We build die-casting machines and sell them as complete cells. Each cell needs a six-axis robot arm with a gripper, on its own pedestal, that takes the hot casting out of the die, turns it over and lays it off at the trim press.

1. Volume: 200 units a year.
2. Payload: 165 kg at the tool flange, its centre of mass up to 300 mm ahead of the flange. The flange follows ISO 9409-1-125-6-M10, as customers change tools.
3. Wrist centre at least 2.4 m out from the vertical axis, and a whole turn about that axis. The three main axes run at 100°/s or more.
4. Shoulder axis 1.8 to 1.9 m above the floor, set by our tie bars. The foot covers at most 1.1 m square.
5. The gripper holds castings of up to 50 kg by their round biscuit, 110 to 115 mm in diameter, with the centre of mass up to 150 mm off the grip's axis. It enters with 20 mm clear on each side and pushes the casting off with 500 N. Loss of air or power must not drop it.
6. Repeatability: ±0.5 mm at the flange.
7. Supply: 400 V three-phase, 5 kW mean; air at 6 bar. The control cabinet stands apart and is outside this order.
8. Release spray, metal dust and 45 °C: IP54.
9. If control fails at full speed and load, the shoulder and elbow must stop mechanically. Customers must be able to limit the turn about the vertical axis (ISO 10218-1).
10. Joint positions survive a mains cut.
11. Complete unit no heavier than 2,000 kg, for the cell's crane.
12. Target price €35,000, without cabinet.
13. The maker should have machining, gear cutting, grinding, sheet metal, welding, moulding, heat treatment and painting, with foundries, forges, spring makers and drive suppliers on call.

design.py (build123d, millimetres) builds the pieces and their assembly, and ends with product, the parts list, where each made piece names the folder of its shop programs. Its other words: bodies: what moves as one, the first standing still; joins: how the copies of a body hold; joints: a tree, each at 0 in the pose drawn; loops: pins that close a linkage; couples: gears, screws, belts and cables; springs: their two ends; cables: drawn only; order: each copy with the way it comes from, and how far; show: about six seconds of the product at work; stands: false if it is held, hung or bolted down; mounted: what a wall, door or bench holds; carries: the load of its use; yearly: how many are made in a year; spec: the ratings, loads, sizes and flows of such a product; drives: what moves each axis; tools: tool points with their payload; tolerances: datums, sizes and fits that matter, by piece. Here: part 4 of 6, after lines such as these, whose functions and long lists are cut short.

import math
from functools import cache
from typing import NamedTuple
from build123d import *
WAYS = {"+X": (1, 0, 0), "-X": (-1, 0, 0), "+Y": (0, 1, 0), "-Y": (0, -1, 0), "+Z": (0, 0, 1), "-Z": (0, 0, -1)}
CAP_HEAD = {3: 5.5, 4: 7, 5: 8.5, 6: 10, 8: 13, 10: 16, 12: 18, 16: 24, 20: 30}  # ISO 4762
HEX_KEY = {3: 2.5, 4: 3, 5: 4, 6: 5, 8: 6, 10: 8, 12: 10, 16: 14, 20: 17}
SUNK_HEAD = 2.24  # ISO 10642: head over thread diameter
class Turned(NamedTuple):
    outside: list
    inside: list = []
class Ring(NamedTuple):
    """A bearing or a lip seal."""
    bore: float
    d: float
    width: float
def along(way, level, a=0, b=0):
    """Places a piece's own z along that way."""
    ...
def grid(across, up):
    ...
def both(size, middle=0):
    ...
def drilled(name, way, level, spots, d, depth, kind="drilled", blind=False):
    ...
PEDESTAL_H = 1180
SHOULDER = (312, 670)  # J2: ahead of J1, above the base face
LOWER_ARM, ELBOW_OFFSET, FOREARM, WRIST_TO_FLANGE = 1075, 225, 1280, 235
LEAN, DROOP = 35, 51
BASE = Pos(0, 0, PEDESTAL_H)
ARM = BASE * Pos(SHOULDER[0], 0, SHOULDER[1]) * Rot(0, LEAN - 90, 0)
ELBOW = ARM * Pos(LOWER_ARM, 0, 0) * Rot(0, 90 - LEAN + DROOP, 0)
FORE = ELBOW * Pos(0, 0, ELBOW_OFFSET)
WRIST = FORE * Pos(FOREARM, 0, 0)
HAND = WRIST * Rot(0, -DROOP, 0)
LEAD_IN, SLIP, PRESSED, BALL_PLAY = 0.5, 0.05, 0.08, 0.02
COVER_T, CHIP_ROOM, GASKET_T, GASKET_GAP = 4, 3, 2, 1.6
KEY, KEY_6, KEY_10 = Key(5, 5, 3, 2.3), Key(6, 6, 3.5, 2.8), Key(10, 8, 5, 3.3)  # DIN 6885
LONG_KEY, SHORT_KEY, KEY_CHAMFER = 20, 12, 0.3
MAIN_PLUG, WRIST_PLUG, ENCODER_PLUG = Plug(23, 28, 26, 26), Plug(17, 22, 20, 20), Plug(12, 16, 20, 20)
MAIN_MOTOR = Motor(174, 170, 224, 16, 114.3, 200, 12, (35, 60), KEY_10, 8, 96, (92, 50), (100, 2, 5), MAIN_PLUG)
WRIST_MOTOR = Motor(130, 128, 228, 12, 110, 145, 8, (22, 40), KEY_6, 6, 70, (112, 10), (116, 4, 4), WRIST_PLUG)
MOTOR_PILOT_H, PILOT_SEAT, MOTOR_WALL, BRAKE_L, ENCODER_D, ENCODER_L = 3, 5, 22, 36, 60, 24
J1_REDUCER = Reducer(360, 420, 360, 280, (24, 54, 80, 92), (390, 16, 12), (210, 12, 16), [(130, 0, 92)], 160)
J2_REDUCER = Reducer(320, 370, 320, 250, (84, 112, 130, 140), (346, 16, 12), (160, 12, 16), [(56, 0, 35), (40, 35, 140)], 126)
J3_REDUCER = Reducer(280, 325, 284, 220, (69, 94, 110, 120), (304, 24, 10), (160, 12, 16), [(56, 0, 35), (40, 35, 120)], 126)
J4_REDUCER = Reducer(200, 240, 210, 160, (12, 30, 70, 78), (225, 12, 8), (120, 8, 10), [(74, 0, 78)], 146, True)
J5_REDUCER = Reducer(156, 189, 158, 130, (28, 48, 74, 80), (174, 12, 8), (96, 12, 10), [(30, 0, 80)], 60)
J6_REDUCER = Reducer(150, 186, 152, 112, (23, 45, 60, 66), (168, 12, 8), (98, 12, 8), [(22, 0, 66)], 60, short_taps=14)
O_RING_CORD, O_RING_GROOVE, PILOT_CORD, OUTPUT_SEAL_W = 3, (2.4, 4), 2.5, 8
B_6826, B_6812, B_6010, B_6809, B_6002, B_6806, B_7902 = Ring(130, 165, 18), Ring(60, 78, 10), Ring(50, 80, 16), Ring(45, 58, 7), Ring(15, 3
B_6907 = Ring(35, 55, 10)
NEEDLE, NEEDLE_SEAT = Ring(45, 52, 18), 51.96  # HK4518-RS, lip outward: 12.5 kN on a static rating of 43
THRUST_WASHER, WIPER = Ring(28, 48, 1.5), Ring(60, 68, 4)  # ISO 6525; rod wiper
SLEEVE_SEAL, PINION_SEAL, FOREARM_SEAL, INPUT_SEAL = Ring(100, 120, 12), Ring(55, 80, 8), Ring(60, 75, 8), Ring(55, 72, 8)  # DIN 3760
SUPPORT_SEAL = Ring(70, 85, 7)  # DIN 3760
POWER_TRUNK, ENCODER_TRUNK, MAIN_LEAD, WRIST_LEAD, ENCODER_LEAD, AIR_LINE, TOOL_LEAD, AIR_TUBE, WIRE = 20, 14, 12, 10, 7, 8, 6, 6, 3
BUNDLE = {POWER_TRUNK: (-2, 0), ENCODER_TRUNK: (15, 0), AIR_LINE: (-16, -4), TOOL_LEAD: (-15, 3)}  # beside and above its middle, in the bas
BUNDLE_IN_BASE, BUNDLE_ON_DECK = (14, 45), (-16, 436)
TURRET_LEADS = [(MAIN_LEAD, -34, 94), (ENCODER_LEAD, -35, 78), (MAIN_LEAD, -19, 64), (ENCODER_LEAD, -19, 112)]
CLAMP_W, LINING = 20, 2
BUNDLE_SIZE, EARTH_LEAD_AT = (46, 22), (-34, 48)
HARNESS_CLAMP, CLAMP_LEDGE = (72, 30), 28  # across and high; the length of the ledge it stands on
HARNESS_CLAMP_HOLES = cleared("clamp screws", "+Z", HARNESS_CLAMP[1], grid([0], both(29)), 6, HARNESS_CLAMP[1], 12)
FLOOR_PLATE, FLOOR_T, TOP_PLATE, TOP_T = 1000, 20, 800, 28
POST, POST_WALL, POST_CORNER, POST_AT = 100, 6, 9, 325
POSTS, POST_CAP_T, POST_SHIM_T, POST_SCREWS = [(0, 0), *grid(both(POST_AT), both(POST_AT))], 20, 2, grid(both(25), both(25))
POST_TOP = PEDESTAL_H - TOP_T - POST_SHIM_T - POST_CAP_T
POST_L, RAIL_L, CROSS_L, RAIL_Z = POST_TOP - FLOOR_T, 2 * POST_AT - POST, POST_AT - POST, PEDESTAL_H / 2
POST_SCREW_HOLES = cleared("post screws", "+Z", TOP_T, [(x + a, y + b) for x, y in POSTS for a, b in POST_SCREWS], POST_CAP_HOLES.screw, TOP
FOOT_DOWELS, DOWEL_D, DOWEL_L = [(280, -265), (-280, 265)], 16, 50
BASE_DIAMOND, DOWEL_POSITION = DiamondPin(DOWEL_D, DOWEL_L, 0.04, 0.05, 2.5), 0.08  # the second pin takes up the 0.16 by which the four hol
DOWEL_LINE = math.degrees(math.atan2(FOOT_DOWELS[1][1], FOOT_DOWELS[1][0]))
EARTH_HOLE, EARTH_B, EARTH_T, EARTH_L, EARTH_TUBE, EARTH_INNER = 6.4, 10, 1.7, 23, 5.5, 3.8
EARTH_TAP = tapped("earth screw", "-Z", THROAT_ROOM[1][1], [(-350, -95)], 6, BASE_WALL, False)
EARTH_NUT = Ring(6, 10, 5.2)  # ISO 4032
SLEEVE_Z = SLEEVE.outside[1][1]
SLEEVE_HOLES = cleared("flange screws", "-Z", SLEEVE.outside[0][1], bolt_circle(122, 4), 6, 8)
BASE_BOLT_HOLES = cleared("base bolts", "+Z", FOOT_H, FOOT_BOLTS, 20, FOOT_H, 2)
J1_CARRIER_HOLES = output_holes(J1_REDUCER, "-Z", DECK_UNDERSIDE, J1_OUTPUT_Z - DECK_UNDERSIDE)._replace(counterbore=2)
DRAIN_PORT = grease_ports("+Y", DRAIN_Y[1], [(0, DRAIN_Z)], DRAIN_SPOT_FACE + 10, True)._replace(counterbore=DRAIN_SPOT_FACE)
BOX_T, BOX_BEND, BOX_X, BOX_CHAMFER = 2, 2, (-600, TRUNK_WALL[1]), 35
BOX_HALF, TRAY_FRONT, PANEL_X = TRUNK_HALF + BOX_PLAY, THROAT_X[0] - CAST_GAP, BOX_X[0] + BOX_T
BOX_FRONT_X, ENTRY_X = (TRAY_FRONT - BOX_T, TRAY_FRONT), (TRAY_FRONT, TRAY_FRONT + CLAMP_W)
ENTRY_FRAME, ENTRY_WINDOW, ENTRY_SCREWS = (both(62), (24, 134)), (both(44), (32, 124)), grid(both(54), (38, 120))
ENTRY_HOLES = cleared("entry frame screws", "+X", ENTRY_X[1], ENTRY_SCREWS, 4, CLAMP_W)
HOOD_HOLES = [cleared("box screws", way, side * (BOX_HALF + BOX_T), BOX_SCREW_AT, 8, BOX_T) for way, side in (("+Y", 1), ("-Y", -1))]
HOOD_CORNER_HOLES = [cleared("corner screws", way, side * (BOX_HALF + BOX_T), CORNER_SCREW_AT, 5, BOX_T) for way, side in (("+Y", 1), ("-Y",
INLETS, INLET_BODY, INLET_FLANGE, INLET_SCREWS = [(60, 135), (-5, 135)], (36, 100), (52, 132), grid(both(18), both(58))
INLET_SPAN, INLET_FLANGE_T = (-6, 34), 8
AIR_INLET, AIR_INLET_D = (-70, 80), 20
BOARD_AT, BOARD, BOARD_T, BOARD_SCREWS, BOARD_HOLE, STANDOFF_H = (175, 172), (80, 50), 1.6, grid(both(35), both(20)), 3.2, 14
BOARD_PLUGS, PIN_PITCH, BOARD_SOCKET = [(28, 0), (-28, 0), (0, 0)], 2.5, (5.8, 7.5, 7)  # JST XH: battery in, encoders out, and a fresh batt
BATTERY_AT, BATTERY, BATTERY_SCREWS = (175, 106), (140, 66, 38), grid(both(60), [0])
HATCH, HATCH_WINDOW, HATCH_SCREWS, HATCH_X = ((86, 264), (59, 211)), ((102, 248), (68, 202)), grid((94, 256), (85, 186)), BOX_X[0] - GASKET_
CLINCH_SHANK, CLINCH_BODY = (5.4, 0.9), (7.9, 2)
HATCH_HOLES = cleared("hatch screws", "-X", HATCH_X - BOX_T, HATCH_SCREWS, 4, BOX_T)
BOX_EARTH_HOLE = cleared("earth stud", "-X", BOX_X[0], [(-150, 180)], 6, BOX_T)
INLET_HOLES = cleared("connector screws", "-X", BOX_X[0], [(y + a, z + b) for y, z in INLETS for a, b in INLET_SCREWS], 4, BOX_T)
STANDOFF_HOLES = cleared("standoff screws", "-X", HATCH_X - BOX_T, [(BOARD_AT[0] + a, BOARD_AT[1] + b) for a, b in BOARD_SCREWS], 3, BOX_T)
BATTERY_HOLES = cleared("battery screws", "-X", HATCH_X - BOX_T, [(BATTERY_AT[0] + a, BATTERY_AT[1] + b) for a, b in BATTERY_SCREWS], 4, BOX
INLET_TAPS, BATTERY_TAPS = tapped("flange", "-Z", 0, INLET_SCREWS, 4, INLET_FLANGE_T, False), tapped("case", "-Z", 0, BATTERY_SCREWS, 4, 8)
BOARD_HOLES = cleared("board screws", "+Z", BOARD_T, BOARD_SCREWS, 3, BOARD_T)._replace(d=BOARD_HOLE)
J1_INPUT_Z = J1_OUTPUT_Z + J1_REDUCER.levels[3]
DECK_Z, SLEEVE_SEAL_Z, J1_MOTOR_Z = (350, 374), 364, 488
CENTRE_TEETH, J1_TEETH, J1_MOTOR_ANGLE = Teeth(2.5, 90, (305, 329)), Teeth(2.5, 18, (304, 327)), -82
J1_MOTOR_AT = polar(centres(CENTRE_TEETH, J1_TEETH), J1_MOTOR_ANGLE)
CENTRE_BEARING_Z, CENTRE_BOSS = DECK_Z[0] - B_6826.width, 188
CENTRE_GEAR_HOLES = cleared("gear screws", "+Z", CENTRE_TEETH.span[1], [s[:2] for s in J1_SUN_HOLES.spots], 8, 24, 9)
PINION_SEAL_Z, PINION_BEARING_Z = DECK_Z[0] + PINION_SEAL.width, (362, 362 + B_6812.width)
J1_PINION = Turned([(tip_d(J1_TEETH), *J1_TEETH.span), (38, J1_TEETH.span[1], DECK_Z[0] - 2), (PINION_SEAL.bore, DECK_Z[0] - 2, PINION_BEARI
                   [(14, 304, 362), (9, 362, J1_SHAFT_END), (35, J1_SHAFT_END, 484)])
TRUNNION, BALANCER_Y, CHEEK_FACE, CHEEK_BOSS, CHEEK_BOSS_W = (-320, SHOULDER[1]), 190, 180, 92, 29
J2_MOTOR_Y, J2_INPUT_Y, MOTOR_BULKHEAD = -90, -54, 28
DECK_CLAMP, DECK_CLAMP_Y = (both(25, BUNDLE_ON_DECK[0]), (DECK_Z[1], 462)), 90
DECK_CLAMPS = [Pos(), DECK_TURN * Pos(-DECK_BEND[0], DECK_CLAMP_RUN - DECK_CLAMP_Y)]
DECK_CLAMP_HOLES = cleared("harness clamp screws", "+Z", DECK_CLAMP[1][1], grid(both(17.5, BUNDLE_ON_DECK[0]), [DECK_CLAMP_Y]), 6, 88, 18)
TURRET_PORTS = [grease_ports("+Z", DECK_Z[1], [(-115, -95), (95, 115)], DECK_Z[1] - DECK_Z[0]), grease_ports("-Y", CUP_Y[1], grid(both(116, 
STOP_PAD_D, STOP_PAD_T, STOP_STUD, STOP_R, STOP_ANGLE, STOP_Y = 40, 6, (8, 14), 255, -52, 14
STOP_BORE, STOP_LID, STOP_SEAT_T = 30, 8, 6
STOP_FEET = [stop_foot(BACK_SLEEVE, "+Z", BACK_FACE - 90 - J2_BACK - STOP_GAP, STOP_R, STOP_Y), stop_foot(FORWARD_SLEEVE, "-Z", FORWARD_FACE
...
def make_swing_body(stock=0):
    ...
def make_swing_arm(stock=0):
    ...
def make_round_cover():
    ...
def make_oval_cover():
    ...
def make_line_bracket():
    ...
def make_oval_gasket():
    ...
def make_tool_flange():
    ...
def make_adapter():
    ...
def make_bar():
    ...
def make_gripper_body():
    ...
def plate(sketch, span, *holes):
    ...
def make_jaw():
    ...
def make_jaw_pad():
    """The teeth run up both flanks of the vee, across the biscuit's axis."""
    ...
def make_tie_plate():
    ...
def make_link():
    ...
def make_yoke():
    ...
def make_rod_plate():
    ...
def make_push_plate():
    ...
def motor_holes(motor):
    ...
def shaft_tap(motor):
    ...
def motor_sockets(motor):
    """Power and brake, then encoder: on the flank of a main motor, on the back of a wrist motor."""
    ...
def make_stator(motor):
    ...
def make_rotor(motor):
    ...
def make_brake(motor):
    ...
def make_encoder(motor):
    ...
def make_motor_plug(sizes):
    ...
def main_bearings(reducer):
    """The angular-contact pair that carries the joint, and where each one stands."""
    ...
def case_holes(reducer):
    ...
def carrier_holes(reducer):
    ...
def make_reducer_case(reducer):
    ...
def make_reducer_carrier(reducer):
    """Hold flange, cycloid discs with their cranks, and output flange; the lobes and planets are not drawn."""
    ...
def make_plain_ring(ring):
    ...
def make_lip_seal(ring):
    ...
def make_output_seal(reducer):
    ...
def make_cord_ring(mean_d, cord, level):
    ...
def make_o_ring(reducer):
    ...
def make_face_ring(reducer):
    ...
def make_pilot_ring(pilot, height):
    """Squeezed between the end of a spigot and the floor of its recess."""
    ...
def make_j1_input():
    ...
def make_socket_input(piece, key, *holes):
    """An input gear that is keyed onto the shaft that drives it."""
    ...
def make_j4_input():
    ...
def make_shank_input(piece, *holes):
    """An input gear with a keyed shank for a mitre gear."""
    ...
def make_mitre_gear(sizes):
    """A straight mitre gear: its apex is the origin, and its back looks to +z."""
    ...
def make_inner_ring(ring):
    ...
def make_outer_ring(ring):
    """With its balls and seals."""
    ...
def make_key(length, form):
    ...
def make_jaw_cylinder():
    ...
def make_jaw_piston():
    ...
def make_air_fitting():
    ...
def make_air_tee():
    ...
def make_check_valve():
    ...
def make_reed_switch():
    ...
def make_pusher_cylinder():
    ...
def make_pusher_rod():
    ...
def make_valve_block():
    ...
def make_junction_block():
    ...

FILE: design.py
@cache
def make_inlet():
    with BuildPart() as inlet:
        pad("Z", oblong(*(both(s / 2) for s in INLET_FLANGE), 3), (0, INLET_FLANGE_T))
        pad("Z", oblong(*(both(s / 2) for s in INLET_BODY), 3), INLET_SPAN)
        pocket("Z", oblong(*(both(s / 2 - 3) for s in INLET_BODY), 2), (INLET_SPAN[0], INLET_FLANGE_T))
        drill(INLET_TAPS, drilled("contacts", "-Z", INLET_FLANGE_T, grid((-8, 0, 8), range(-39, 40, 6)), 2.5, 12))
    return inlet.part


def make_cable_entry():
    leads = [*TURRET_LEADS, (EARTH_INNER, *EARTH_LEAD_AT), *[(d, BUNDLE_IN_BASE[0] + y, BUNDLE_IN_BASE[1] + z) for d, (y, z) in BUNDLE.items()]]
    with BuildPart() as frame:
        pad("X", oblong(*ENTRY_FRAME, 5), ENTRY_X)
        for d, y, z in leads:
            pocket("X", disc(d + LINING, y, z), ENTRY_X)
        drill(ENTRY_HOLES)
    return frame.part


def make_deck_clamp():
    span = both(CLAMP_W / 2, DECK_CLAMP_Y)
    with BuildPart() as clamp:
        pad("Y", oblong(*DECK_CLAMP), span)
        for d, (down, back) in BUNDLE.items():
            pocket("Y", disc(d + LINING, BUNDLE_ON_DECK[0] - back, BUNDLE_ON_DECK[1] - down), span)
        drill(DECK_CLAMP_HOLES)
    return clamp.part


def make_harness_clamp():
    wide, high = HARNESS_CLAMP
    with BuildPart() as clamp:
        pad("X", oblong(both(wide / 2), (0, high)) - oblong(both(BUNDLE_SIZE[0] / 2), both(BUNDLE_SIZE[1] / 2, high / 2), POWER_TRUNK / 2), both(CLAMP_W / 2))
        drill(HARNESS_CLAMP_HOLES)
    return clamp.part


def make_line_guide():
    with BuildPart() as guide:
        pad("X", oblong(*LINE_GUIDE) - disc(AIR_LINE + TOOL_LEAD + 1, 0, LINE_GUIDE[1][1] / 2), both(CLAMP_W / 2))
        drill(LINE_GUIDE_HOLES)
    return guide.part


def make_line_clamp():
    with BuildPart() as clamp:
        pad("X", oblong(*LINE_CLAMP) - disc(AIR_LINE + TOOL_LEAD + 1, LINE_Y), both(CLAMP_W / 2, LINE_CLAMP_X))
        drill(LINE_CLAMP_HOLES)
    return clamp.part


def make_grommet():
    with BuildPart() as grommet:
        turn(GROMMET)
        pocket("Z", oblong(*(both(size / 2) for size in GROMMET_SLOT), 4), both(CLAMP_W))
    return grommet.part


def make_air_inlet():
    with BuildPart() as union:
        turn(Turned([(AIR_INLET_D, 0, 24)], [(8, 0, 24)]))
        pad("Z", flats(6, 24) - disc(8), (-5, 0))
    return union.part


def make_air_inlet_nut():
    return plate(flats(6, 24) - disc(AIR_INLET_D), (0, 5))


def make_earth_lug():
    with BuildPart() as lug:
        pad("Z", oblong((-EARTH_B / 2, EARTH_B + 2), both(EARTH_B / 2), 4) - disc(EARTH_HOLE), (0, EARTH_T))
        pad("X", oblong(both(EARTH_TUBE / 2), (0, EARTH_TUBE), 2), (EARTH_B, EARTH_L - EARTH_B / 2))
        pocket("X", disc(EARTH_INNER, 0, EARTH_TUBE / 2), (EARTH_B, EARTH_L))
    return lug.part


def make_standoff():
    return plate(flats(6, 5.5) - disc(3), (0, STANDOFF_H))


def make_board_socket():
    with BuildPart() as socket:
        Box(*BOARD_SOCKET, align=(Align.CENTER, Align.CENTER, Align.MIN))
    return socket.part


def make_battery():
    return plate(oblong(both(BATTERY[0] / 2), both(BATTERY[1] / 2), 5), (0, BATTERY[2]), BATTERY_TAPS)


# ================================================================ bought: fasteners


@cache
def make_screw(standard, m, length):
    r, key = m / 2, HEX_KEY[m]
    head, top = [(r, 0), (CAP_HEAD[m] / 2, 0), (CAP_HEAD[m] / 2, 0.9 * m), (CAP_HEAD[m] / 2 - 0.1 * m, m)], m
    if standard == "ISO10642":
        head, top, key = [(r, r - SUNK_HEAD * r), (SUNK_HEAD * r, 0)], 0, round(0.62 * m)
    if standard == "ISO7380":
        head, top, key = [(r, 0), (0.88 * m, 0), (0.8 * m, 0.25 * m), (0.45 * m, 0.55 * m)], 0.55 * m, round(1.25 * m) / 2
    if standard == "ISO4026":
        head, top, key = [(r, 0)], 0, r
    with BuildPart() as screw:
        spin("+Z", [(0, -length), (r - LEAD_IN, -length), (r, LEAD_IN - length), *head, (0, top)])
        pocket("Z", flats(6, key), (top - 0.45 * m, top))
    return screw.part


@cache
def make_dowel(d, length):
    return turned(Turned([(d, 0, length)]))


def diamond_blank(sizes):
    return Turned([(sizes.d + sizes.over, -sizes.length / 2, 0), (sizes.d - sizes.under, 0, sizes.length / 2)])


def diamond(sizes):
    head, waist = sizes.d - sizes.under, 0.4 * sizes.d
    apex = math.sqrt(head ** 2 - sizes.land ** 2) * waist / (2 * waist - sizes.land)
    return outline([(waist, 0), (0, apex), (-waist, 0), (0, -apex)])


@cache
def make_diamond_pin(sizes):
    with BuildPart() as pin:
        turn(diamond_blank(sizes))
        pocket("Z", disc(2 * sizes.d) - diamond(sizes), (0, sizes.length / 2))
    return pin.part


def make_link_pin():
    with BuildPart() as pin:
        turn(Turned([(LINK_PIN - SLIP, *both(LINK_PIN_L / 2))]))
        for side in (-1, 1):
            pocket("Z", disc(CLIP.d) - disc(CLIP.bore), sorted((side * CLIP_AT, side * (CLIP_AT + CLIP.width + SLIP))))
    return pin.part


def make_pin_clip():
    return plate(disc(CLIP.d) - disc(CLIP.bore) - oblong((0, CLIP.d), both(0.41 * CLIP.bore)), (0, CLIP.width))


def make_bush(ring):
    return make_plain_ring(ring._replace(d=ring.d + PRESSED / 2))


def make_earth_nut():
    return plate(flats(6, EARTH_NUT.d) - disc(EARTH_NUT.bore), (0, EARTH_NUT.width))


def make_clinch_nut():
    with BuildPart() as nut:
        pad("Z", disc(CLINCH_BODY[0]), (0, CLINCH_BODY[1]))
        pad("Z", disc(CLINCH_SHANK[0]), (-CLINCH_SHANK[1], 0))
        pocket("Z", disc(HATCH_HOLES.screw), both(CLINCH_BODY[1]))
    return nut.part


def make_grease_plug():
    with BuildPart() as plug:
        turn(Turned([(10, -7, 1)]))
        pocket("Z", flats(6, 5), (-3, 1))
    return plug.part


def make_stop_pad():
    return turned(Turned([(STOP_STUD[0], -STOP_STUD[1], 0), (STOP_PAD_D, 0, STOP_PAD_T)]))


def make_pivot_screw():
    with BuildPart() as screw:
        turn(Turned([(PIVOT_THREAD[0], -PIVOT_SHOULDER - PIVOT_THREAD[1], -PIVOT_SHOULDER), (PIVOT_D - SLIP, -PIVOT_SHOULDER, 0), (PIVOT_HEAD[0], 0, PIVOT_HEAD[1])]))
        pocket("Z", flats(6, 8), (PIVOT_HEAD[1] - 6, PIVOT_HEAD[1]))
    return screw.part


# ================================================================ where things sit


def in_mesh(angle, wheel, pinion, wheel_turn=0):
    """How far a pinion, lying at that angle from its wheel, is turned to mesh with it."""
    return (angle + 180 + 180 / pinion.count + (angle - wheel_turn) * wheel.count / pinion.count) % (360 / pinion.count)


def heads(frames, *patterns):
    """Where the heads of the screws in these holes bear."""
    frames = frames if isinstance(frames, list) else [frames]
    return [frame * Pos(spot) * along(h.way, 0) * Pos(0, 0, -h.counterbore) for frame in frames for h in patterns for spot in h.spots]


def key_seat(frame, d, middle):
    return frame * Pos(d / 2 - KEY.in_shaft, 0, middle) * Rot(0, 90, 0)


SHAFTS, WRIST_SHAFTS, TOOL = FORE * along("+X", 0), WRIST * along("+X", 0), HAND * along("+X", 0)
REDUCERS = {
    "J1": (J1_REDUCER, BASE * along("-Z", J1_INPUT_Z)), "J2": (J2_REDUCER, BASE * along("+Y", J2_INPUT_Y, *SHOULDER)),
    "J3": (J3_REDUCER, ELBOW * along("+Y", J3_INPUT_Y)), "J4": (J4_REDUCER, FORE * along("+X", J4_INPUT_X)),
    "J5": (J5_REDUCER, WRIST * along("-Y", J5_INPUT_Y)), "J6": (J6_REDUCER, HAND * along("+X", J6_INPUT_X))}
CASE_AT = {axis: place for axis, (_, place) in REDUCERS.items()}
CARRIER_AT = {**CASE_AT, "J2": ARM * along("+Y", J2_INPUT_Y), "J3": ARM * along("+Y", J3_INPUT_Y, LOWER_ARM), "J5": HAND * along("-Y", J5_INPUT_Y)}
MAIN_MOTORS = [BASE * along("-Z", J1_MOTOR_Z, *J1_MOTOR_AT) * Rot(0, 0, -90), BASE * along("+Y", J2_MOTOR_Y, *SHOULDER) * Rot(0, 0, 90), ELBOW * along("+Y", J3_MOTOR_Y)]
J1_PINION_AT = BASE * Pos(*J1_MOTOR_AT) * Rot(0, 0, in_mesh(J1_MOTOR_ANGLE, CENTRE_TEETH, J1_TEETH))
MAIN_ROTORS = [J1_PINION_AT * along("-Z", J1_MOTOR_Z), *MAIN_MOTORS[1:]]
MAIN_INPUTS = [rotor * Pos(0, 0, J2_INPUT_Y - J2_MOTOR_Y) for rotor in MAIN_ROTORS[1:]]
WRIST_MOTORS = [ELBOW * along("+X", MOTOR_X, *at) * Rot(0, 0, turn_by) for at, turn_by in zip(WRIST_MOTORS_AT, (0, 0, -90))]
PINIONS_AT = [ELBOW * along("+X", 0, *at) * Rot(0, 0, in_mesh(angle, wheel, pinion)) for at, (angle, pinion, wheel) in zip(WRIST_MOTORS_AT, TRAINS)]
PLUGS = [at * Rot(0, 0, 90) for at in heads(MAIN_MOTORS, *motor_sockets(MAIN_MOTOR))]
PLUGS += [at * Rot(0, 0, turn_by) for at, turn_by in zip(heads(WRIST_MOTORS, *motor_sockets(WRIST_MOTOR)), (0, 0, 45, 45, 0, 0))]
PLUG_SIZES = [MAIN_PLUG, ENCODER_PLUG] * len(MAIN_MOTORS) + [WRIST_PLUG, ENCODER_PLUG] * len(WRIST_MOTORS)
PLUGS_OF = {sizes: [at for at, kind in zip(PLUGS, PLUG_SIZES) if kind == sizes] for sizes in PLUG_SIZES}
CROSS_SHAFTS = [WRIST * along("+Y", 0) * Rot(0, 0, 180 / SMALL_MITRE[1])]
FIRST_TURN = DROOP + 180 / SMALL_MITRE[1]
IDLER_TURN = in_mesh(0, TRANSFER_TEETH, IDLER_TEETH, FIRST_TURN)
SECOND_TURN = in_mesh(0, IDLER_TEETH, TRANSFER_TEETH, IDLER_TURN)
CROSS_SHAFTS.append(HAND * along("+Y", 0, CROSS_X) * Rot(0, 0, SECOND_TURN))
IDLER_AT = HAND * along("+Y", 0, IDLER_X)
GEAR_WASHERS = [at * Pos(0, 0, TRANSFER_TEETH.span[1]) for at in CROSS_SHAFTS] + [IDLER_AT * Pos(0, 0, IDLER_TEETH.span[1])]
J5_INPUT_AT = WRIST * along("-Y", 0) * Rot(0, 0, 180 / LARGE_MITRE[1])
J6_INPUT_AT = HAND * along("+X", CROSS_X) * Rot(0, 0, 180 / SMALL_MITRE[1] - SECOND_TURN)
LARGE_MITRES, SMALL_MITRES = [WRIST * along("-X", 0), J5_INPUT_AT], [WRIST * along("-X", 0), *CROSS_SHAFTS, J6_INPUT_AT]
GEAR_WASHERS += [at * Pos(0, 0, END_GAP) for at in heads(SMALL_MITRES, CROSS_SHAFT_TAPS[0])]
SMALL_BEARINGS = [WRIST_SHAFTS * Pos(0, 0, x) for x in (STUB_PAIR[0], STUB_GAP[1])]
SMALL_BEARINGS += [shaft * Pos(0, 0, seat[1]) for shaft in CROSS_SHAFTS for seat in CARTRIDGE.inside[::2]]
SMALL_BEARINGS += [IDLER_AT * Pos(0, 0, y) for y in (IDLER_BACK, IDLER_GAP[1])]
THIN_BEARINGS = [J1_PINION_AT * Pos(0, 0, PINION_BEARING_Z[0]), SHAFTS * Pos(0, 0, J4_WHEEL.outside[2][1]), WRIST * along("+Y", JOURNAL_Y)]
QUILL_BEARINGS_AT = [WRIST_SHAFTS * Pos(0, 0, x) for x in QUILL_BEARINGS]
REAR_BEARING_AT, J6_NEST_AT, J5_NEST_AT = (SHAFTS * Pos(0, 0, step[1]) for step in (J6_WHEEL.outside[0], J6_WHEEL.outside[-1], J5_WHEEL.outside[-1]))
CAN_SIDES = [BALANCER * along(way, 0) for way in ("-X", "+X")]
TRUNNIONS = [BASE * along(way, y, *TRUNNION) for way, y in zip(("-Y", "+Y"), both(CHEEK_FACE, BALANCER_Y))]
STOP_SEATS, STOP_LIDS = [ARM * at for at in STOP_FEET], [ARM * at * along("-Z", 0) for at in STOP_PADS]
CRANK_PIN_AT = ARM * along("+Y", CRANK_FACE, 0, CRANK)
NEEDLES = [side * Pos(0, 0, NEEDLE_FLOOR) for side in CAN_SIDES] + [ROD * along(way, 0, 0, EYE_Z) * Pos(0, 0, EYE_W / 2 - NEEDLE.width - 1) for way in ("-X", "+X")]
ROUND_COVER_AT, OVAL_COVER_AT = HAND * along("-Y", SWING_DISC_Y[0]), HAND * along("+Y", OVAL_Y[1] + GASKET_GAP)
BRACKET_AT = WRIST * BRACKET_TURN
LINE_GUIDES = [OVAL_COVER_AT * Pos(LINE_GUIDE_X, 0, COVER_T), *[BRACKET_AT * along("+Y", BRACKET_Y[1] + BRACKET_T, x) for x in BRACKET_GUIDES]]
GROMMETS = [at * Rot(0, 0, turn_by) for at, turn_by in zip(heads(FORE, GROMMET_HOLES), (0, 90))]
JAWS = [HAND * along(way, GRIP_Y) for way in ("-Y", "+Y")]
HARNESS_CLAMPS = [ARM * HUB_CLAMP, ARM * EXIT_CLAMP, ELBOW * DRUM_CLAMP]
LINKS = [jaw * Pos(*YOKE_PIN, z) * Rot(0, 0, LINK_ANGLE) for jaw in JAWS for z in (JAW_T / 2 + JAW_PLAY, -JAW_T / 2 - JAW_PLAY - LINK_T)]
LINK_PINS, JAW_PADS = [jaw * Pos(*at) for jaw in JAWS for at in (YOKE_PIN, TAIL)], heads(JAWS, JAW_HOLES[2])
CLIPS = [at * along(way, z) for at in LINK_PINS for way, z in zip(("-Z", "+Z"), both(CLIP_AT))]
ROD_PLATES = [HAND * along(way, x) for way, x in zip(("-X", "+X"), PUSHER_ROD_X)]
PUSH_PLATE_AT = ROD_PLATES[1] * Pos(0, 0, ROD_PLATE_T + SPACER_L)
PANEL = BASE * along("+X", PANEL_X)
ON_HATCH = BASE * along("+X", HATCH_X)
BOARD_PLACE = ON_HATCH * Pos(*BOARD_AT, STANDOFF_H)
EARTH_AT, BOX_EARTH_AT = heads(BASE, EARTH_TAP)[0], PANEL * Pos(*BOX_EARTH_HOLE.spots[0][1:])
GREASE_PLUGS = {"turret": heads(BASE, *TURRET_PORTS) + heads(TRUNNIONS, PIN_PORT), "lower arm": heads(ARM, *ARM_PORTS) + heads(CRANK_PIN_AT, PIN_PORT),
                "elbow": heads(ELBOW, *ELBOW_PORTS) + heads(FORE, *FOREARM_PORTS),
                "wrist": heads(WRIST, WRIST_PORT), "swing": heads(HAND, *SWING_PORTS), "frame": heads(BASE, DRAIN_PORT)}

# Cap screws are class 12.9, zinc flake coated; every screw on a link that moves goes in with thread locker.
CAP, SUNK, BUTTON, GRUB = "ISO4762", "ISO10642", "ISO7380", "ISO4026"
SCREWS = {  # standard, thread, length, places, and the body of each equal share of them
    "Post screw": (CAP, 16, 35, heads(Pos(0, 0, PEDESTAL_H - TOP_T), POST_SCREW_HOLES), ["frame"]),
    "Base bolt": (CAP, 20, 60, heads(BASE, BASE_BOLT_HOLES), ["frame"]),
    "Earth screw": (CAP, 6, 12, [EARTH_AT * Pos(0, 0, EARTH_T)], ["frame"]),
    "Box screw": (BUTTON, 8, 16, heads(BASE, *HOOD_HOLES), ["frame"]),
    "Corner screw": (BUTTON, 5, 12, heads(BASE, *HOOD_CORNER_HOLES), ["frame"]),
    "Connector screw": (BUTTON, 4, 8, heads(BASE, INLET_HOLES), ["frame"]),
    "Battery screw": (BUTTON, 4, 8, heads(BASE, BATTERY_HOLES), ["frame"]),
    "Hatch screw": (BUTTON, 4, 8, heads(BASE, HATCH_HOLES), ["frame"]),
    "Earth stud": (BUTTON, 6, 12, heads(BASE, BOX_EARTH_HOLE), ["frame"]),
    "Entry frame screw": (CAP, 4, 25, heads(BASE, ENTRY_HOLES), ["frame"]),
    "Cable clamp screw": (CAP, 6, 30, heads(HARNESS_CLAMPS, HARNESS_CLAMP_HOLES) + heads(HAND, LINE_CLAMP_HOLES), ["lower arm", "lower arm", "elbow", "tool"]),
    "Line guide screw": (CAP, 4, 25, heads(LINE_GUIDES, LINE_GUIDE_HOLES), ["swing", "wrist", "wrist"]),
    "Line bracket screw, thread lock": (CAP, 6, 16, heads(BRACKET_AT, BRACKET_HOLES), ["wrist"]),
    "Deck clamp screw": (CAP, 6, 80, heads([BASE * at for at in DECK_CLAMPS], DECK_CLAMP_HOLES), ["turret"]),
    "Standoff screw": (BUTTON, 3, 8, heads(BASE, STANDOFF_HOLES), ["frame"]),
    "Board screw": (BUTTON, 3, 8, heads(BOARD_PLACE, BOARD_HOLES), ["frame"]),
    "Sleeve screw": (CAP, 6, 20, heads(BASE, SLEEVE_HOLES), ["frame"]),
    "J1 carrier screw": (CAP, 16, 55, heads(BASE, J1_CARRIER_HOLES), ["frame"]),
    "J1 case screw": (CAP, 12, 50, heads(CASE_AT["J1"], case_holes(J1_REDUCER)), ["turret"]),
    "Centre gear screw": (CAP, 8, 25, heads(BASE, CENTRE_GEAR_HOLES), ["J1 centre gear"]),

    "J1 pinion screw": (CAP, 8, 80, [J1_PINION_AT * along("-Z", J1_PINION.inside[0][2])], ["J1 rotor"]),
    "Main motor screw": (CAP, 12, 30, heads(MAIN_MOTORS[:2], motor_holes(MAIN_MOTOR)), ["turret"]),
    "J3 motor screw": (CAP, 12, 40, heads(MAIN_MOTORS[2], motor_holes(MAIN_MOTOR)), ["elbow"]),  # longer, as its thread is in aluminium
    "Input gear screw": (CAP, 8, 35, [at * Pos(0, 0, MAIN_INPUT.inside[2][1]) for at in MAIN_INPUTS], ["J2 rotor", "J3 rotor"]),
    "J2 case screw": (CAP, 12, 50, heads(CASE_AT["J2"], case_holes(J2_REDUCER)), ["turret"]),
    "Arm screw": (CAP, 16, 55, heads(ARM, *ARM_CARRIER_HOLES), ["lower arm"]),
    "Stop seat screw, thread lock": (CAP, STOP_TAP.screw, 20, [at * Pos(0, 0, STOP_SEAT_T) for at in STOP_SEATS], ["lower arm"]),
    "Hub cover screw": (SUNK, 5, 12, heads([ARM * at for at in HUB_COVERS], HUB_COVER_HOLES), ["lower arm"]),
    "Keeper screw": (SUNK, 6, 20, heads([*TRUNNIONS, CRANK_PIN_AT], PIN_HOLES), ["turret", "turret", "lower arm"]),
    "Front cap screw": (CAP, 10, 40, heads(BALANCER, CAP_BOLT_HOLES), ["balancer"]),
    "Clamp ring screw": (SUNK, 5, 12, heads(BALANCER, CLAMP_RING_HOLES), ["balancer"]),
    "Jack screw": (GRUB, 12, 25, heads(BALANCER, JACK_HOLES), ["balancer"]),
    "J3 case screw": (CAP, 10, 45, heads(CASE_AT["J3"], case_holes(J3_REDUCER)), ["elbow"]),
    "Wrist motor screw": (CAP, 8, 25, heads(WRIST_MOTORS, motor_holes(WRIST_MOTOR)), ["elbow"]),
    "Pinion screw": (CAP, 6, 20, [at * Pos(0, 0, PINION_WEB) for at in PINIONS_AT], ["J4 rotor", "J5 rotor", "J6 rotor"]),
    "Junction screw": (CAP, 5, 60, heads(ELBOW, JUNCTION_HOLES), ["elbow"]),
    "Forearm screw": (CAP, 12, 35, heads(FORE, FOREARM_BOLT_HOLES), ["elbow"]),
    "Input set screw": (GRUB, 5, 10, [at * Pos(0, 0, -1) for at in heads(CASE_AT["J4"], J4_SUN_TAP)], ["J4 shaft"]),
    "J4 case screw": (CAP, 8, 35, heads(CASE_AT["J4"], case_holes(J4_REDUCER)), ["elbow"]),
    "J4 carrier screw": (CAP, 10, 90, heads(CASE_AT["J4"], carrier_holes(J4_REDUCER)), ["wrist"]),
    "J5 case screw": (CAP, 8, 35, heads(CASE_AT["J5"], case_holes(J5_REDUCER)), ["wrist"]),
    "Gear screw": (CAP, 5, 10, [at * Pos(0, 0, GEAR_WASHER.width) for at in GEAR_WASHERS[:2]], ["first cross shaft", "second cross shaft"]),
    "Mitre screw": (CAP, 5, 10, [at * Pos(0, 0, GEAR_WASHER.width) for at in GEAR_WASHERS[3:]], ["stub", "first cross shaft", "second cross shaft", "J6 input"]),
    "Mitre set screw": (GRUB, 5, 8, heads(LARGE_MITRES, MITRE_TAP), ["quill", "J5 input"]),
    "Idler pin screw, thread lock": (SUNK, IDLER_PIN_HOLES.screw, 12, heads(IDLER_AT, IDLER_PIN_HOLES), ["swing"]),
    "Idler screw": (CAP, 5, 10, [GEAR_WASHERS[2] * Pos(0, 0, GEAR_WASHER.width)], ["swing"]),
    "J5 carrier screw": (CAP, 10, 30, heads(HAND, J5_CARRIER_HOLES), ["swing"]),
    "Bridge screw": (CAP, 10, 65, heads(HAND, BRIDGE_HOLES), ["swing"]),
    "Round cover screw": (SUNK, 5, 12, heads(ROUND_COVER_AT, ROUND_COVER_HOLES), ["swing"]),
    "Oval cover screw": (SUNK, 5, 16, heads(OVAL_COVER_AT, OVAL_COVER_HOLES), ["swing"]),
    "J6 case screw": (CAP, 8, 40, heads(CASE_AT["J6"], case_holes(J6_REDUCER)), ["swing"]),
    "Flange screw": (CAP, 8, 20, heads(TOOL, J6_CARRIER_HOLES), ["tool"]),
    "Adapter screw": (SUNK, 10, 30, heads(TOOL, ADAPTER_BOLT_HOLES), ["tool"]),
    "Gripper screw": (CAP, 8, 30, heads(HAND, GRIPPER_BOLT_HOLES), ["tool"]),
    "Jaw cylinder screw": (CAP, 8, 90, heads(HAND, JAW_CYLINDER_HOLES), ["tool"]),
    "Yoke stud": (GRUB, *YOKE_STUD[:2], [HAND * along("+X", YOKE[0][0] + YOKE_STUD[2], GRIP_Y)], ["yoke"]),
    "Pad stud": (GRUB, *PAD_STUD, [at * Pos(0, 0, VEE_ROOT) for at in JAW_PADS], ["upper jaw", "lower jaw"]),
    "Pad set screw": (GRUB, 5, 5, heads(JAWS, PAD_LOCK), ["upper jaw", "lower jaw"]),
    "Pusher screw": (CAP, 5, 60, heads(HAND, PUSHER_HOLES), ["tool"]),
    "Valve screw": (CAP, 5, 40, heads(HAND, VALVE_HOLES), ["tool"]),
    "Rod screw": (CAP, 8, 20, heads(ROD_PLATES, ROD_PLATE_BOLT_HOLES), ["pusher"]),
    "Push plate screw": (SUNK, 8, 50, heads(PUSH_PLATE_AT, PUSH_PLATE_HOLES), ["pusher"])}


def at_each(places, piece):
    return [place * piece for place in places]


def screws(name):
    return at_each(SCREWS[name][3], make_screw(*SCREWS[name][:3]))


def reducer_bearings(axis):
    ring, stands = main_bearings(REDUCERS[axis][0])
    return at_each([CASE_AT[axis] * Pos(0, 0, z) for z in stands], make_plain_ring(ring))


def seal_place(axis):
    return CASE_AT[axis] * along("-Z", REDUCERS[axis][0].levels[2])


if __name__ == "__main__":
    assembly = Compound(children=[
        Pos() * make_floor_plate(),  # Floor plate-1
        *at_each([Pos(*at, FLOOR_T) for at in POSTS], make_post()),  # Post
        *at_each([Pos(*at, POST_TOP) for at in POSTS], make_post_cap()),  # Post cap
        *at_each([Pos(*at, POST_TOP + POST_CAP_T) for at in POSTS], make_post_shim()),  # Post shim
        *at_each([Rot(0, 0, 90 * k) * along("+X", -RAIL_L / 2, POST_AT, RAIL_Z) for k in range(4)], make_rail()),  # Rail
        *at_each([Rot(0, 0, 90 * k) * along("+Y", POST / 2, 0, RAIL_Z) for k in range(4)], make_cross_member()),  # Cross member
        Pos(0, 0, PEDESTAL_H - TOP_T) * make_top_plate(),  # Top plate-1
        BASE * make_base(),  # Base-1
        BASE * Pos(*FOOT_DOWELS[0], -DOWEL_L / 2) * make_dowel(DOWEL_D, DOWEL_L),  # Base dowel-1
        BASE * Pos(*FOOT_DOWELS[1]) * Rot(0, 0, DOWEL_LINE) * make_diamond_pin(BASE_DIAMOND),  # Base diamond pin-1
        BASE * make_cable_sleeve(),  # Cable sleeve-1
        BASE * make_cord_ring(SLEEVE_SEAL.bore + O_RING_CORD, O_RING_CORD, SLEEVE_Z + O_RING_GROOVE[0] / 2),  # Sleeve O-ring-1
        BASE * make_box_hood(),  # Box hood-1
        BASE * make_box_tray(),  # Box tray-1
        BASE * make_box_front(),  # Box front-1
        PANEL * Pos(*INLETS[0]) * make_inlet(),  # Signal connector-1
        PANEL * Pos(*INLETS[1]) * make_inlet(),  # Power connector-1
        BASE * along("+X", BOX_X[0], *AIR_INLET) * make_air_inlet(),  # Air inlet-1
        PANEL * Pos(*AIR_INLET) * make_air_inlet_nut(),  # Air inlet nut-1
        *at_each([PANEL * Pos(*at) for at in HATCH_SCREWS] + [BASE * along("-X", BOX_FRONT_X[0], *at) for at in ENTRY_SCREWS], make_clinch_nut()),  # Clinch nut
        BASE * make_hatch(),  # Hatch-1
        ON_HATCH * make_hatch_gasket(),  # Hatch gasket-1
        *at_each([ON_HATCH * Pos(*BOARD_AT) * Pos(*at) for at in BOARD_SCREWS], make_standoff()),  # Standoff
        BOARD_PLACE * make_backup_board(),  # Backup board-1
        *at_each([BOARD_PLACE * Pos(*at, BOARD_T) for at in BOARD_PLUGS], make_board_socket()),  # Board socket
        ON_HATCH * Pos(*BATTERY_AT) * make_battery(),  # Battery pack-1
        *at_each([EARTH_AT, BOX_EARTH_AT], make_earth_lug()),  # Earth lug
        BOX_EARTH_AT * Pos(0, 0, EARTH_T) * make_earth_nut(),  # Earth nut-1
        BASE * make_cable_entry(),  # Cable entry-1
        *at_each([BASE * at for at in DECK_CLAMPS], make_deck_clamp()),  # Deck clamp
        *at_each(HARNESS_CLAMPS, make_harness_clamp()),  # Harness clamp
        BASE * make_turret(),  # Turret-1
        BASE * along("-Z", SLEEVE_SEAL_Z) * make_lip_seal(SLEEVE_SEAL),  # Sleeve seal-1
        J1_PINION_AT * along("-Z", PINION_SEAL_Z) * make_lip_seal(PINION_SEAL),  # Pinion seal-1
        BASE * make_centre_gear(),  # Centre gear-1
        BASE * Pos(0, 0, CENTRE_BEARING_Z) * make_inner_ring(B_6826),  # Centre bearing inner-1
        BASE * Pos(0, 0, CENTRE_BEARING_Z) * make_outer_ring(B_6826),  # Centre bearing outer-1
        J1_PINION_AT * make_j1_pinion(),  # J1 pinion-1
        ARM * make_lower_arm(),  # Lower arm-1
        *at_each([ARM * at for at in HUB_COVERS], make_hub_cover()),  # Hub cover
        *at_each(STOP_SEATS, make_stop_seat()),  # Stop seat
        STOP_LIDS[0] * make_back_stop_sleeve(),  # Back stop sleeve-1
        STOP_LIDS[1] * make_forward_stop_sleeve(),  # Forward stop sleeve-1
        *at_each(STOP_LIDS[2:], make_elbow_stop_sleeve()),  # Elbow stop sleeve
        *at_each([ARM * at for at in STOP_PADS], make_stop_pad()),  # Stop pad
        BALANCER * make_balancer_can(),  # Balancer can-1
        BALANCER * make_rear_cap(),  # Rear cap-1
        BALANCER * make_can_ring(),  # Can ring-1
        *at_each(CAN_SIDES, make_can_boss()),  # Can boss
        BALANCER * make_front_cap(),  # Front cap-1
        BALANCER * make_guide_ring(),  # Guide ring-1
        BALANCER * Pos(0, 0, GUIDE_RING.inside[1][1]) * make_lip_seal(WIPER),  # Rod wiper-1
        BALANCER * make_clamp_ring(),  # Clamp ring-1
        BALANCER * make_guide_tube(),  # Guide tube-1
        BALANCER * make_tip_bush(),  # Tip bush-1
        ROD * make_spring_plate(),  # Spring plate-1
        ROD * make_spring_plate_bush(),  # Spring plate bush-1
        ROD * make_balancer_rod(),  # Balancer rod-1
        ROD * make_rod_eye(),  # Rod eye-1
        ROD * along("+X", -EYE_PIN_L / 2, 0, EYE_PIN_Z) * make_dowel(EYE_PIN, EYE_PIN_L),  # Eye pin-1
        ROD * Pos(0, 0, SPRING_FEET[0]) * make_outer_spring(),  # Outer spring-1
        ROD * Pos(0, 0, SPRING_FEET[1]) * make_middle_spring(),  # Middle spring-1
        ROD * Pos(0, 0, SPRING_FEET[2]) * make_inner_spring(),  # Inner spring-1
        ROD * Pos(0, 0, SPRING_FEET[3]) * make_core_spring(),  # Core spring-1
        *at_each(NEEDLES, make_plain_ring(NEEDLE)),  # Needle bearing
        *at_each([side * Pos(CAN_BOSS_SEATS[1].at) for side in CAN_SIDES], make_plain_ring(THRUST_WASHER)),  # Thrust washer
        *at_each(TRUNNIONS, make_trunnion()),  # Trunnion
        CRANK_PIN_AT * make_crank_pin(),  # Crank pin-1
        ELBOW * make_elbow_housing(),  # Elbow housing-1
        ELBOW * make_junction_block(),  # Junction block-1
        FORE * make_forearm(),  # Forearm-1
        FORE * along("-X", FOREARM_X) * make_cord_ring(FOREARM_SPIGOT + O_RING_CORD, O_RING_CORD, O_RING_GROOVE[0] / 2),  # Forearm O-ring-1
        *at_each(WRIST_MOTORS, make_pilot_ring(WRIST_MOTOR.pilot, MOTOR_PILOT_H)),  # Motor O-ring
        FORE * along("+X", J4_SEAL_X) * make_lip_seal(FOREARM_SEAL),  # Forearm seal-1
        *at_each(GROMMETS, make_grommet()),  # Grommet
        PINIONS_AT[0] * make_j4_pinion(),  # J4 pinion-1
        PINIONS_AT[0] * Pos(0, 0, J4_BEARING_X) * make_inner_ring(B_6907),  # Pinion bearing inner-1
        PINIONS_AT[0] * Pos(0, 0, J4_BEARING_X) * make_outer_ring(B_6907),  # Pinion bearing outer-1
        PINIONS_AT[1] * make_j5_pinion(),  # J5 pinion-1
        PINIONS_AT[2] * make_j6_pinion(),  # J6 pinion-1
        SHAFTS * make_j4_wheel(),  # J4 wheel-1
        SHAFTS * make_j5_wheel(),  # J5 wheel-1
        SHAFTS * make_j6_wheel(),  # J6 wheel-1
        SHAFTS * make_j4_shaft(),  # J4 shaft-1
        SHAFTS * make_j5_shaft(),  # J5 shaft-1
        SHAFTS * make_j6_shaft(),  # J6 shaft-1
        SHAFTS * make_steady_bush(),  # Steady bush-1
        *at_each([key_seat(SHAFTS, *at) for s in (J4_SHAFT, J5_SHAFT, J6_SHAFT) for at in long_keys(s)], make_key(LONG_KEY, SlotOverall)),  # Long key
        REAR_BEARING_AT * make_inner_ring(B_6002),  # Rear bearing inner-1
        REAR_BEARING_AT * make_outer_ring(B_6002),  # Rear bearing outer-1
        J6_NEST_AT * make_inner_ring(B_6806),  # J6 wheel bearing inner-1
        J6_NEST_AT * make_outer_ring(B_6806),  # J6 wheel bearing outer-1
        J5_NEST_AT * make_inner_ring(B_6809),  # J5 wheel bearing inner-1
        J5_NEST_AT * make_outer_ring(B_6809),  # J5 wheel bearing outer-1
        *at_each(THIN_BEARINGS, make_inner_ring(B_6812)),  # Thin bearing inner
        *at_each(THIN_BEARINGS, make_outer_ring(B_6812)),  # Thin bearing outer
        *at_each(QUILL_BEARINGS_AT, make_inner_ring(B_6010)),  # Quill bearing inner
        *at_each(QUILL_BEARINGS_AT, make_outer_ring(B_6010)),  # Quill bearing outer
        *at_each(SMALL_BEARINGS, make_inner_ring(B_7902)),  # Small bearing inner
        *at_each(SMALL_BEARINGS, make_outer_ring(B_7902)),  # Small bearing outer
        WRIST * make_wrist_housing(),  # Wrist housing-1
        WRIST_SHAFTS * make_quill(),  # Quill-1
        WRIST_SHAFTS * make_stub_shaft(),  # Stub shaft-1
        *at_each(LARGE_MITRES, make_mitre_gear(LARGE_MITRE)),  # Large mitre gear
        *at_each(SMALL_MITRES, make_mitre_gear(SMALL_MITRE)),  # Small mitre gear
        *at_each(CROSS_SHAFTS, make_cross_shaft()),  # Cross shaft
        *at_each(CROSS_SHAFTS, make_cartridge()),  # Cartridge
        *at_each([*CROSS_SHAFTS, SMALL_MITRES[0]], make_bearing_spacer()),  # Bearing spacer
        WRIST_SHAFTS * make_quill_spacer(),  # Quill spacer-1
        *at_each(CROSS_SHAFTS, make_transfer_gear()),  # Transfer gear
        *at_each([key_seat(WRIST_SHAFTS, LARGE_MITRE[3], QUILL_KEY), key_seat(WRIST_SHAFTS, GEAR_BORE, STUB_KEY), *[key_seat(at, GEAR_BORE, z) for at in CROSS_SHAFTS for z in CROSS_KEYS]], make_key(SHORT_KEY, Rectangle)),  # Short key
        IDLER_AT * Rot(0, 0, IDLER_TURN) * make_idler(),  # Idler-1
        IDLER_AT * make_idler_spacer(),  # Idler spacer-1
        IDLER_AT * make_idler_pin(),  # Idler pin-1
        *at_each(GEAR_WASHERS, make_plain_ring(GEAR_WASHER)),  # Gear washer
        HAND * make_swing_body(),  # Swing body-1
        WRIST * along("+Y", 0) * make_seal_race(),  # Seal race-1
        HAND * along("+Y", SEAL_COLLAR_Y) * make_lip_seal(SUPPORT_SEAL),  # Support seal-1
        HAND * make_swing_arm(),  # Swing arm-1
        ROUND_COVER_AT * make_round_cover(),  # Round cover-1
        HAND * along("+Y", BRIDGE_Y - SMALL_DOWEL[1] / 2, *BRIDGE_DOWELS[0]) * make_dowel(*SMALL_DOWEL),  # Bridge dowel-1

        HAND * along("-Y", BRIDGE_Y, *BRIDGE_DOWELS[1]) * Rot(0, 0, 90) * make_diamond_pin(SMALL_DIAMOND),  # Small diamond pin-1
        HAND * along("+Y", OVAL_Y[1]) * make_oval_gasket(),  # Oval gasket-1
        OVAL_COVER_AT * make_oval_cover(),  # Oval cover-1
        BRACKET_AT * make_line_bracket(),  # Line bracket-1
        *at_each(LINE_GUIDES, make_line_guide()),  # Line guide
        TOOL * make_tool_flange(),  # Tool flange-1
        TOOL * make_adapter(),  # Adapter-1
        TOOL * Pos(*TOOL_PIN[0], WRIST_TO_FLANGE) * make_diamond_pin(SMALL_DIAMOND),  # Small diamond pin-2
        HAND * make_bar(),  # Bar-1
        HAND * make_gripper_body(),  # Gripper body-1
        HAND * make_jaw_cylinder(),  # Jaw cylinder-1
        HAND * along("+X", 0, GRIP_Y) * make_jaw_piston(),  # Jaw piston-1
        *at_each([HAND * along("+Y", JAW_PORT_Y, *at) for at in REED_SWITCHES], make_reed_switch()),  # Reed switch
        JAWS[0] * make_yoke(),  # Yoke-1
        *at_each([HAND * along("+X", GRIPPER_WALL[0], GRIP_Y, z) for z in PILLARS], make_dowel(PILLAR_BUSH.bore - PILLAR_PLAY, PILLAR_L)),  # Guide pillar
        *at_each([HAND * along(way, x, GRIP_Y, z) for way, x in zip(("+X", "-X"), YOKE[0]) for z in PILLARS], make_bush(PILLAR_BUSH)),  # Pillar bush
        *at_each(JAWS, make_jaw()),  # Jaw
        *at_each(LINKS, make_link()),  # Link
        *at_each(LINK_PINS, make_link_pin()),  # Link pin
        *at_each(CLIPS, make_pin_clip()),  # Pin clip
        *at_each([at * Pos(0, 0, -JAW_T / 2) for at in LINK_PINS], make_bush(LINK_BUSH)),  # Link bush
        *at_each([jaw * Pos(*PIVOT, -JAW_T / 2) for jaw in JAWS], make_bush(PIVOT_BUSH)),  # Pivot bush
        *at_each(JAW_PADS, make_jaw_pad()),  # Jaw pad
        *at_each([at * Pos(STEADY_PIN_X, 0, VEE_ROOT - STEADY_PIN[1]) for at in JAW_PADS], make_dowel(STEADY_PIN[0] - PILLAR_PLAY, STEADY_PIN[1])),  # Steady pin
        heads(HAND, JAW_PORTS)[0] * make_air_tee(),  # Air tee-1
        heads(HAND, JAW_PORTS)[1] * make_check_valve(),  # Check valve-1
        *at_each(heads(HAND, PUSHER_PORTS), make_air_fitting()),  # Air fitting
        HAND * make_line_clamp(),  # Line clamp-1
        HAND * along("+Y", PIVOT_TOP) * make_tie_plate(),  # Tie plate-1
        *at_each([HAND * along("-Y", PIVOT_TOP, *at) for at in PIVOTS], make_pivot_screw()),  # Pivot screw
        HAND * make_pusher_cylinder(),  # Pusher cylinder-1
        *at_each([HAND * along("+X", 0, PUSHER_Y, z) for z in PUSHER_RODS], make_pusher_rod()),  # Pusher rod
        *at_each(ROD_PLATES, make_rod_plate()),  # Rod plate
        *at_each([ROD_PLATES[1] * Pos(*at, ROD_PLATE_T) for at in SPACERS], make_plain_ring(Ring(8.4, SPACER_D, SPACER_L))),  # Spacer
        PUSH_PLATE_AT * make_push_plate(),  # Push plate-1
        HAND * make_valve_block(),  # Valve block-1
        *at_each(MAIN_MOTORS, make_stator(MAIN_MOTOR)),  # Main motor stator
        *at_each(MAIN_ROTORS, make_rotor(MAIN_MOTOR)),  # Main motor rotor
        *at_each(MAIN_MOTORS, make_brake(MAIN_MOTOR)),  # Main motor brake
        *at_each(MAIN_MOTORS, make_encoder(MAIN_MOTOR)),  # Main motor encoder
        *at_each([at * Pos(0, 0, PILOT_SEAT) for at in MAIN_MOTORS[1:]], make_lip_seal(INPUT_SEAL)),  # Input seal
        *at_each(WRIST_MOTORS, make_stator(WRIST_MOTOR)),  # Wrist motor stator
        *at_each([at * Pos(0, 0, MOTOR_X) for at in PINIONS_AT], make_rotor(WRIST_MOTOR)),  # Wrist motor rotor
        *at_each(WRIST_MOTORS, make_brake(WRIST_MOTOR)),  # Wrist motor brake
        *at_each(WRIST_MOTORS, make_encoder(WRIST_MOTOR)),  # Wrist motor encoder
        *at_each(PLUGS_OF[MAIN_PLUG], make_motor_plug(MAIN_PLUG)),  # Main motor plug
        *at_each(PLUGS_OF[WRIST_PLUG], make_motor_plug(WRIST_PLUG)),  # Motor plug
        *at_each(PLUGS_OF[ENCODER_PLUG], make_motor_plug(ENCODER_PLUG)),  # Encoder plug
        BASE * make_j1_input(),  # J1 input gear-1
        MAIN_INPUTS[0] * make_socket_input(MAIN_INPUT, KEY_10),  # J2 input gear-1
        MAIN_INPUTS[1] * make_socket_input(MAIN_INPUT, KEY_10),  # J3 input gear-1
        CASE_AT["J4"] * make_j4_input(),  # J4 input gear-1
        J5_INPUT_AT * Pos(0, 0, -J5_INPUT_Y) * make_shank_input(J5_SUN),  # J5 input gear-1
        J6_INPUT_AT * Pos(0, 0, J6_INPUT_X - CROSS_X) * make_shank_input(J6_SUN, J6_SUN_TAP),  # J6 input gear-1
        CASE_AT["J1"] * make_reducer_case(J1_REDUCER),  # J1 reducer case-1
        CARRIER_AT["J1"] * make_reducer_carrier(J1_REDUCER),  # J1 reducer carrier-1
        *reducer_bearings("J1"),  # J1 main bearing
        seal_place("J1") * make_output_seal(J1_REDUCER),  # J1 output seal-1
        CASE_AT["J1"] * make_o_ring(J1_REDUCER),  # J1 O-ring-1
        CARRIER_AT["J1"] * make_face_ring(J1_REDUCER),  # J1 face O-ring-1
        CASE_AT["J2"] * make_reducer_case(J2_REDUCER),  # J2 reducer case-1
        CARRIER_AT["J2"] * make_reducer_carrier(J2_REDUCER),  # J2 reducer carrier-1
        *reducer_bearings("J2"),  # J2 main bearing
        seal_place("J2") * make_output_seal(J2_REDUCER),  # J2 output seal-1
        CASE_AT["J2"] * make_o_ring(J2_REDUCER),  # J2 O-ring-1
        CARRIER_AT["J2"] * make_face_ring(J2_REDUCER),  # J2 face O-ring-1
        CASE_AT["J3"] * make_reducer_case(J3_REDUCER),  # J3 reducer case-1
        CARRIER_AT["J3"] * make_reducer_carrier(J3_REDUCER),  # J3 reducer carrier-1
        *reducer_bearings("J3"),  # J3 main bearing
        seal_place("J3") * make_output_seal(J3_REDUCER),  # J3 output seal-1
        CASE_AT["J3"] * make_o_ring(J3_REDUCER),  # J3 O-ring-1
        CARRIER_AT["J3"] * make_face_ring(J3_REDUCER),  # J3 face O-ring-1
        CASE_AT["J4"] * make_reducer_case(J4_REDUCER),  # J4 reducer case-1
        CARRIER_AT["J4"] * make_reducer_carrier(J4_REDUCER),  # J4 reducer carrier-1
        *reducer_bearings("J4"),  # J4 main bearing
        seal_place("J4") * make_output_seal(J4_REDUCER),  # J4 output seal-1
        CASE_AT["J4"] * make_o_ring(J4_REDUCER),  # J4 O-ring-1
        CARRIER_AT["J4"] * make_face_ring(J4_REDUCER),  # J4 face O-ring-1
        CASE_AT["J5"] * make_reducer_case(J5_REDUCER),  # J5 reducer case-1
        CARRIER_AT["J5"] * make_reducer_carrier(J5_REDUCER),  # J5 reducer carrier-1
        *reducer_bearings("J5"),  # J5 main bearing
        seal_place("J5") * make_output_seal(J5_REDUCER),  # J5 output seal-1
        CASE_AT["J5"] * make_o_ring(J5_REDUCER),  # J5 O-ring-1
        CARRIER_AT["J5"] * make_face_ring(J5_REDUCER),  # J5 face O-ring-1
        CASE_AT["J6"] * make_reducer_case(J6_REDUCER),  # J6 reducer case-1
        CARRIER_AT["J6"] * make_reducer_carrier(J6_REDUCER),  # J6 reducer carrier-1
        *reducer_bearings("J6"),  # J6 main bearing
        seal_place("J6") * make_output_seal(J6_REDUCER),  # J6 output seal-1
        CASE_AT["J6"] * make_o_ring(J6_REDUCER),  # J6 O-ring-1
        CARRIER_AT["J6"] * make_face_ring(J6_REDUCER),  # J6 face O-ring-1
        *at_each([at for places in GREASE_PLUGS.values() for at in places], make_grease_plug()),  # Grease plug
        *screws("Post screw"),  # Post screw
        *screws("Base bolt"),  # Base bolt
        *screws("Earth screw"),  # Earth screw
        *screws("Box screw"),  # Box screw
        *screws("Corner screw"),  # Corner screw
        *screws("Connector screw"),  # Connector screw
        *screws("Battery screw"),  # Battery screw
        *screws("Hatch screw"),  # Hatch screw
        *screws("Earth stud"),  # Earth stud
        *screws("Cable clamp screw"),  # Cable clamp screw
        *screws("Entry frame screw"),  # Entry frame screw
        *screws("Line guide screw"),  # Line guide screw
        *screws("Line bracket screw, thread lock"),  # Line bracket screw, thread lock
        *screws("Deck clamp screw"),  # Deck clamp screw
        *screws("Standoff screw"),  # Standoff screw
        *screws("Board screw"),  # Board screw
        *screws("Sleeve screw"),  # Sleeve screw
        *screws("J1 carrier screw"),  # J1 carrier screw
        *screws("J1 case screw"),  # J1 case screw
        *screws("Centre gear screw"),  # Centre gear screw
        *screws("J1 pinion screw"),  # J1 pinion screw
        *screws("Main motor screw"),  # Main motor screw
        *screws("J3 motor screw"),  # J3 motor screw
        *screws("Input gear screw"),  # Input gear screw
        *screws("J2 case screw"),  # J2 case screw
        *screws("Arm screw"),  # Arm screw
        *screws("Stop seat screw, thread lock"),  # Stop seat screw, thread lock
        *screws("Hub cover screw"),  # Hub cover screw
        *screws("Keeper screw"),  # Keeper screw
        *screws("Front cap screw"),  # Front cap screw
        *screws("Clamp ring screw"),  # Clamp ring screw
        *screws("Jack screw"),  # Jack screw
        *screws("J3 case screw"),  # J3 case screw
        *screws("Wrist motor screw"),  # Wrist motor screw
        *screws("Pinion screw"),  # Pinion screw
        *screws("Junction screw"),  # Junction screw
        *screws("Forearm screw"),  # Forearm screw
        *screws("Input set screw"),  # Input set screw
        *screws("J4 case screw"),  # J4 case screw
        *screws("J4 carrier screw"),  # J4 carrier screw
        *screws("J5 case screw"),  # J5 case screw
        *screws("Gear screw"),  # Gear screw
        *screws("Mitre screw"),  # Mitre screw
        *screws("Mitre set screw"),  # Mitre set screw
        *screws("Idler pin screw, thread lock"),  # Idler pin screw, thread lock
        *screws("Idler screw"),  # Idler screw
        *screws("J5 carrier screw"),  # J5 carrier screw
        *screws("Bridge screw"),  # Bridge screw
        *screws("Round cover screw"),  # Round cover screw
        *screws("Oval cover screw"),  # Oval cover screw
        *screws("J6 case screw"),  # J6 case screw
        *screws("Flange screw"),  # Flange screw
        *screws("Adapter screw"),  # Adapter screw
        *screws("Gripper screw"),  # Gripper screw
        *screws("Jaw cylinder screw"),  # Jaw cylinder screw
        *screws("Yoke stud"),  # Yoke stud
        *screws("Pad stud"),  # Pad stud
        *screws("Pad set screw"),  # Pad set screw
        *screws("Pusher screw"),  # Pusher screw
        *screws("Valve screw"),  # Valve screw
        *screws("Rod screw"),  # Rod screw
        *screws("Push plate screw"),  # Push plate screw
    ])


# ================================================================ the product: pieces


def copies(name, *numbers):
    return [f"{name}-{n}" for n in numbers or (1,)]


def firsts(*names):
    return [f"{name}-1" for name in names]


def spot(frame, x=0, y=0, z=0):
    return list((frame * Pos(x, y, z)).position)


def heading(frame, way="+Z"):
    return list((Vector(spot(frame, *(WAYS[way] if isinstance(way, str) else way))) - frame.position).normalized())


def made(material, finish, *names):
    return {name: {"folder": name.lower().replace(" ", "_"), "material": material, "finish": finish} for name in names}


def bought(name, finish, material, grams=None, threads=()):
    return {"bought": name, "finish": finish, "material": material, **({"grams": grams} if grams else {}), **({"threads": list(threads)} if threads else {})}


def taps(*patterns):
    return [{"male": False, "d": h.d, "pitch": h.pitch, "from": list(s), "to": list(Vector(s) - Vector(WAYS[h.way]) * h.depth)} for h in patterns if h.kind == "tapped" for s in h.spots]


def thread(d, pitch, start, end, male=True):
    return [{"male": male, "d": d, "pitch": pitch, "from": [0, 0, start], "to": [0, 0, end]}]


def motor_pieces(label, motor, name, grams):
    return {f"{label} stator": bought(name, WHITE, "aluminium housing, steel and copper stator", grams[0], taps(*motor_sockets(motor))),
            f"{label} rotor": bought(name, STEEL, "steel", grams[1], taps(shaft_tap(motor))),
            f"{label} brake": bought(name, BLACKENED, "steel", grams[2]), f"{label} encoder": bought(name, "black plastic", "aluminium", grams[3])}
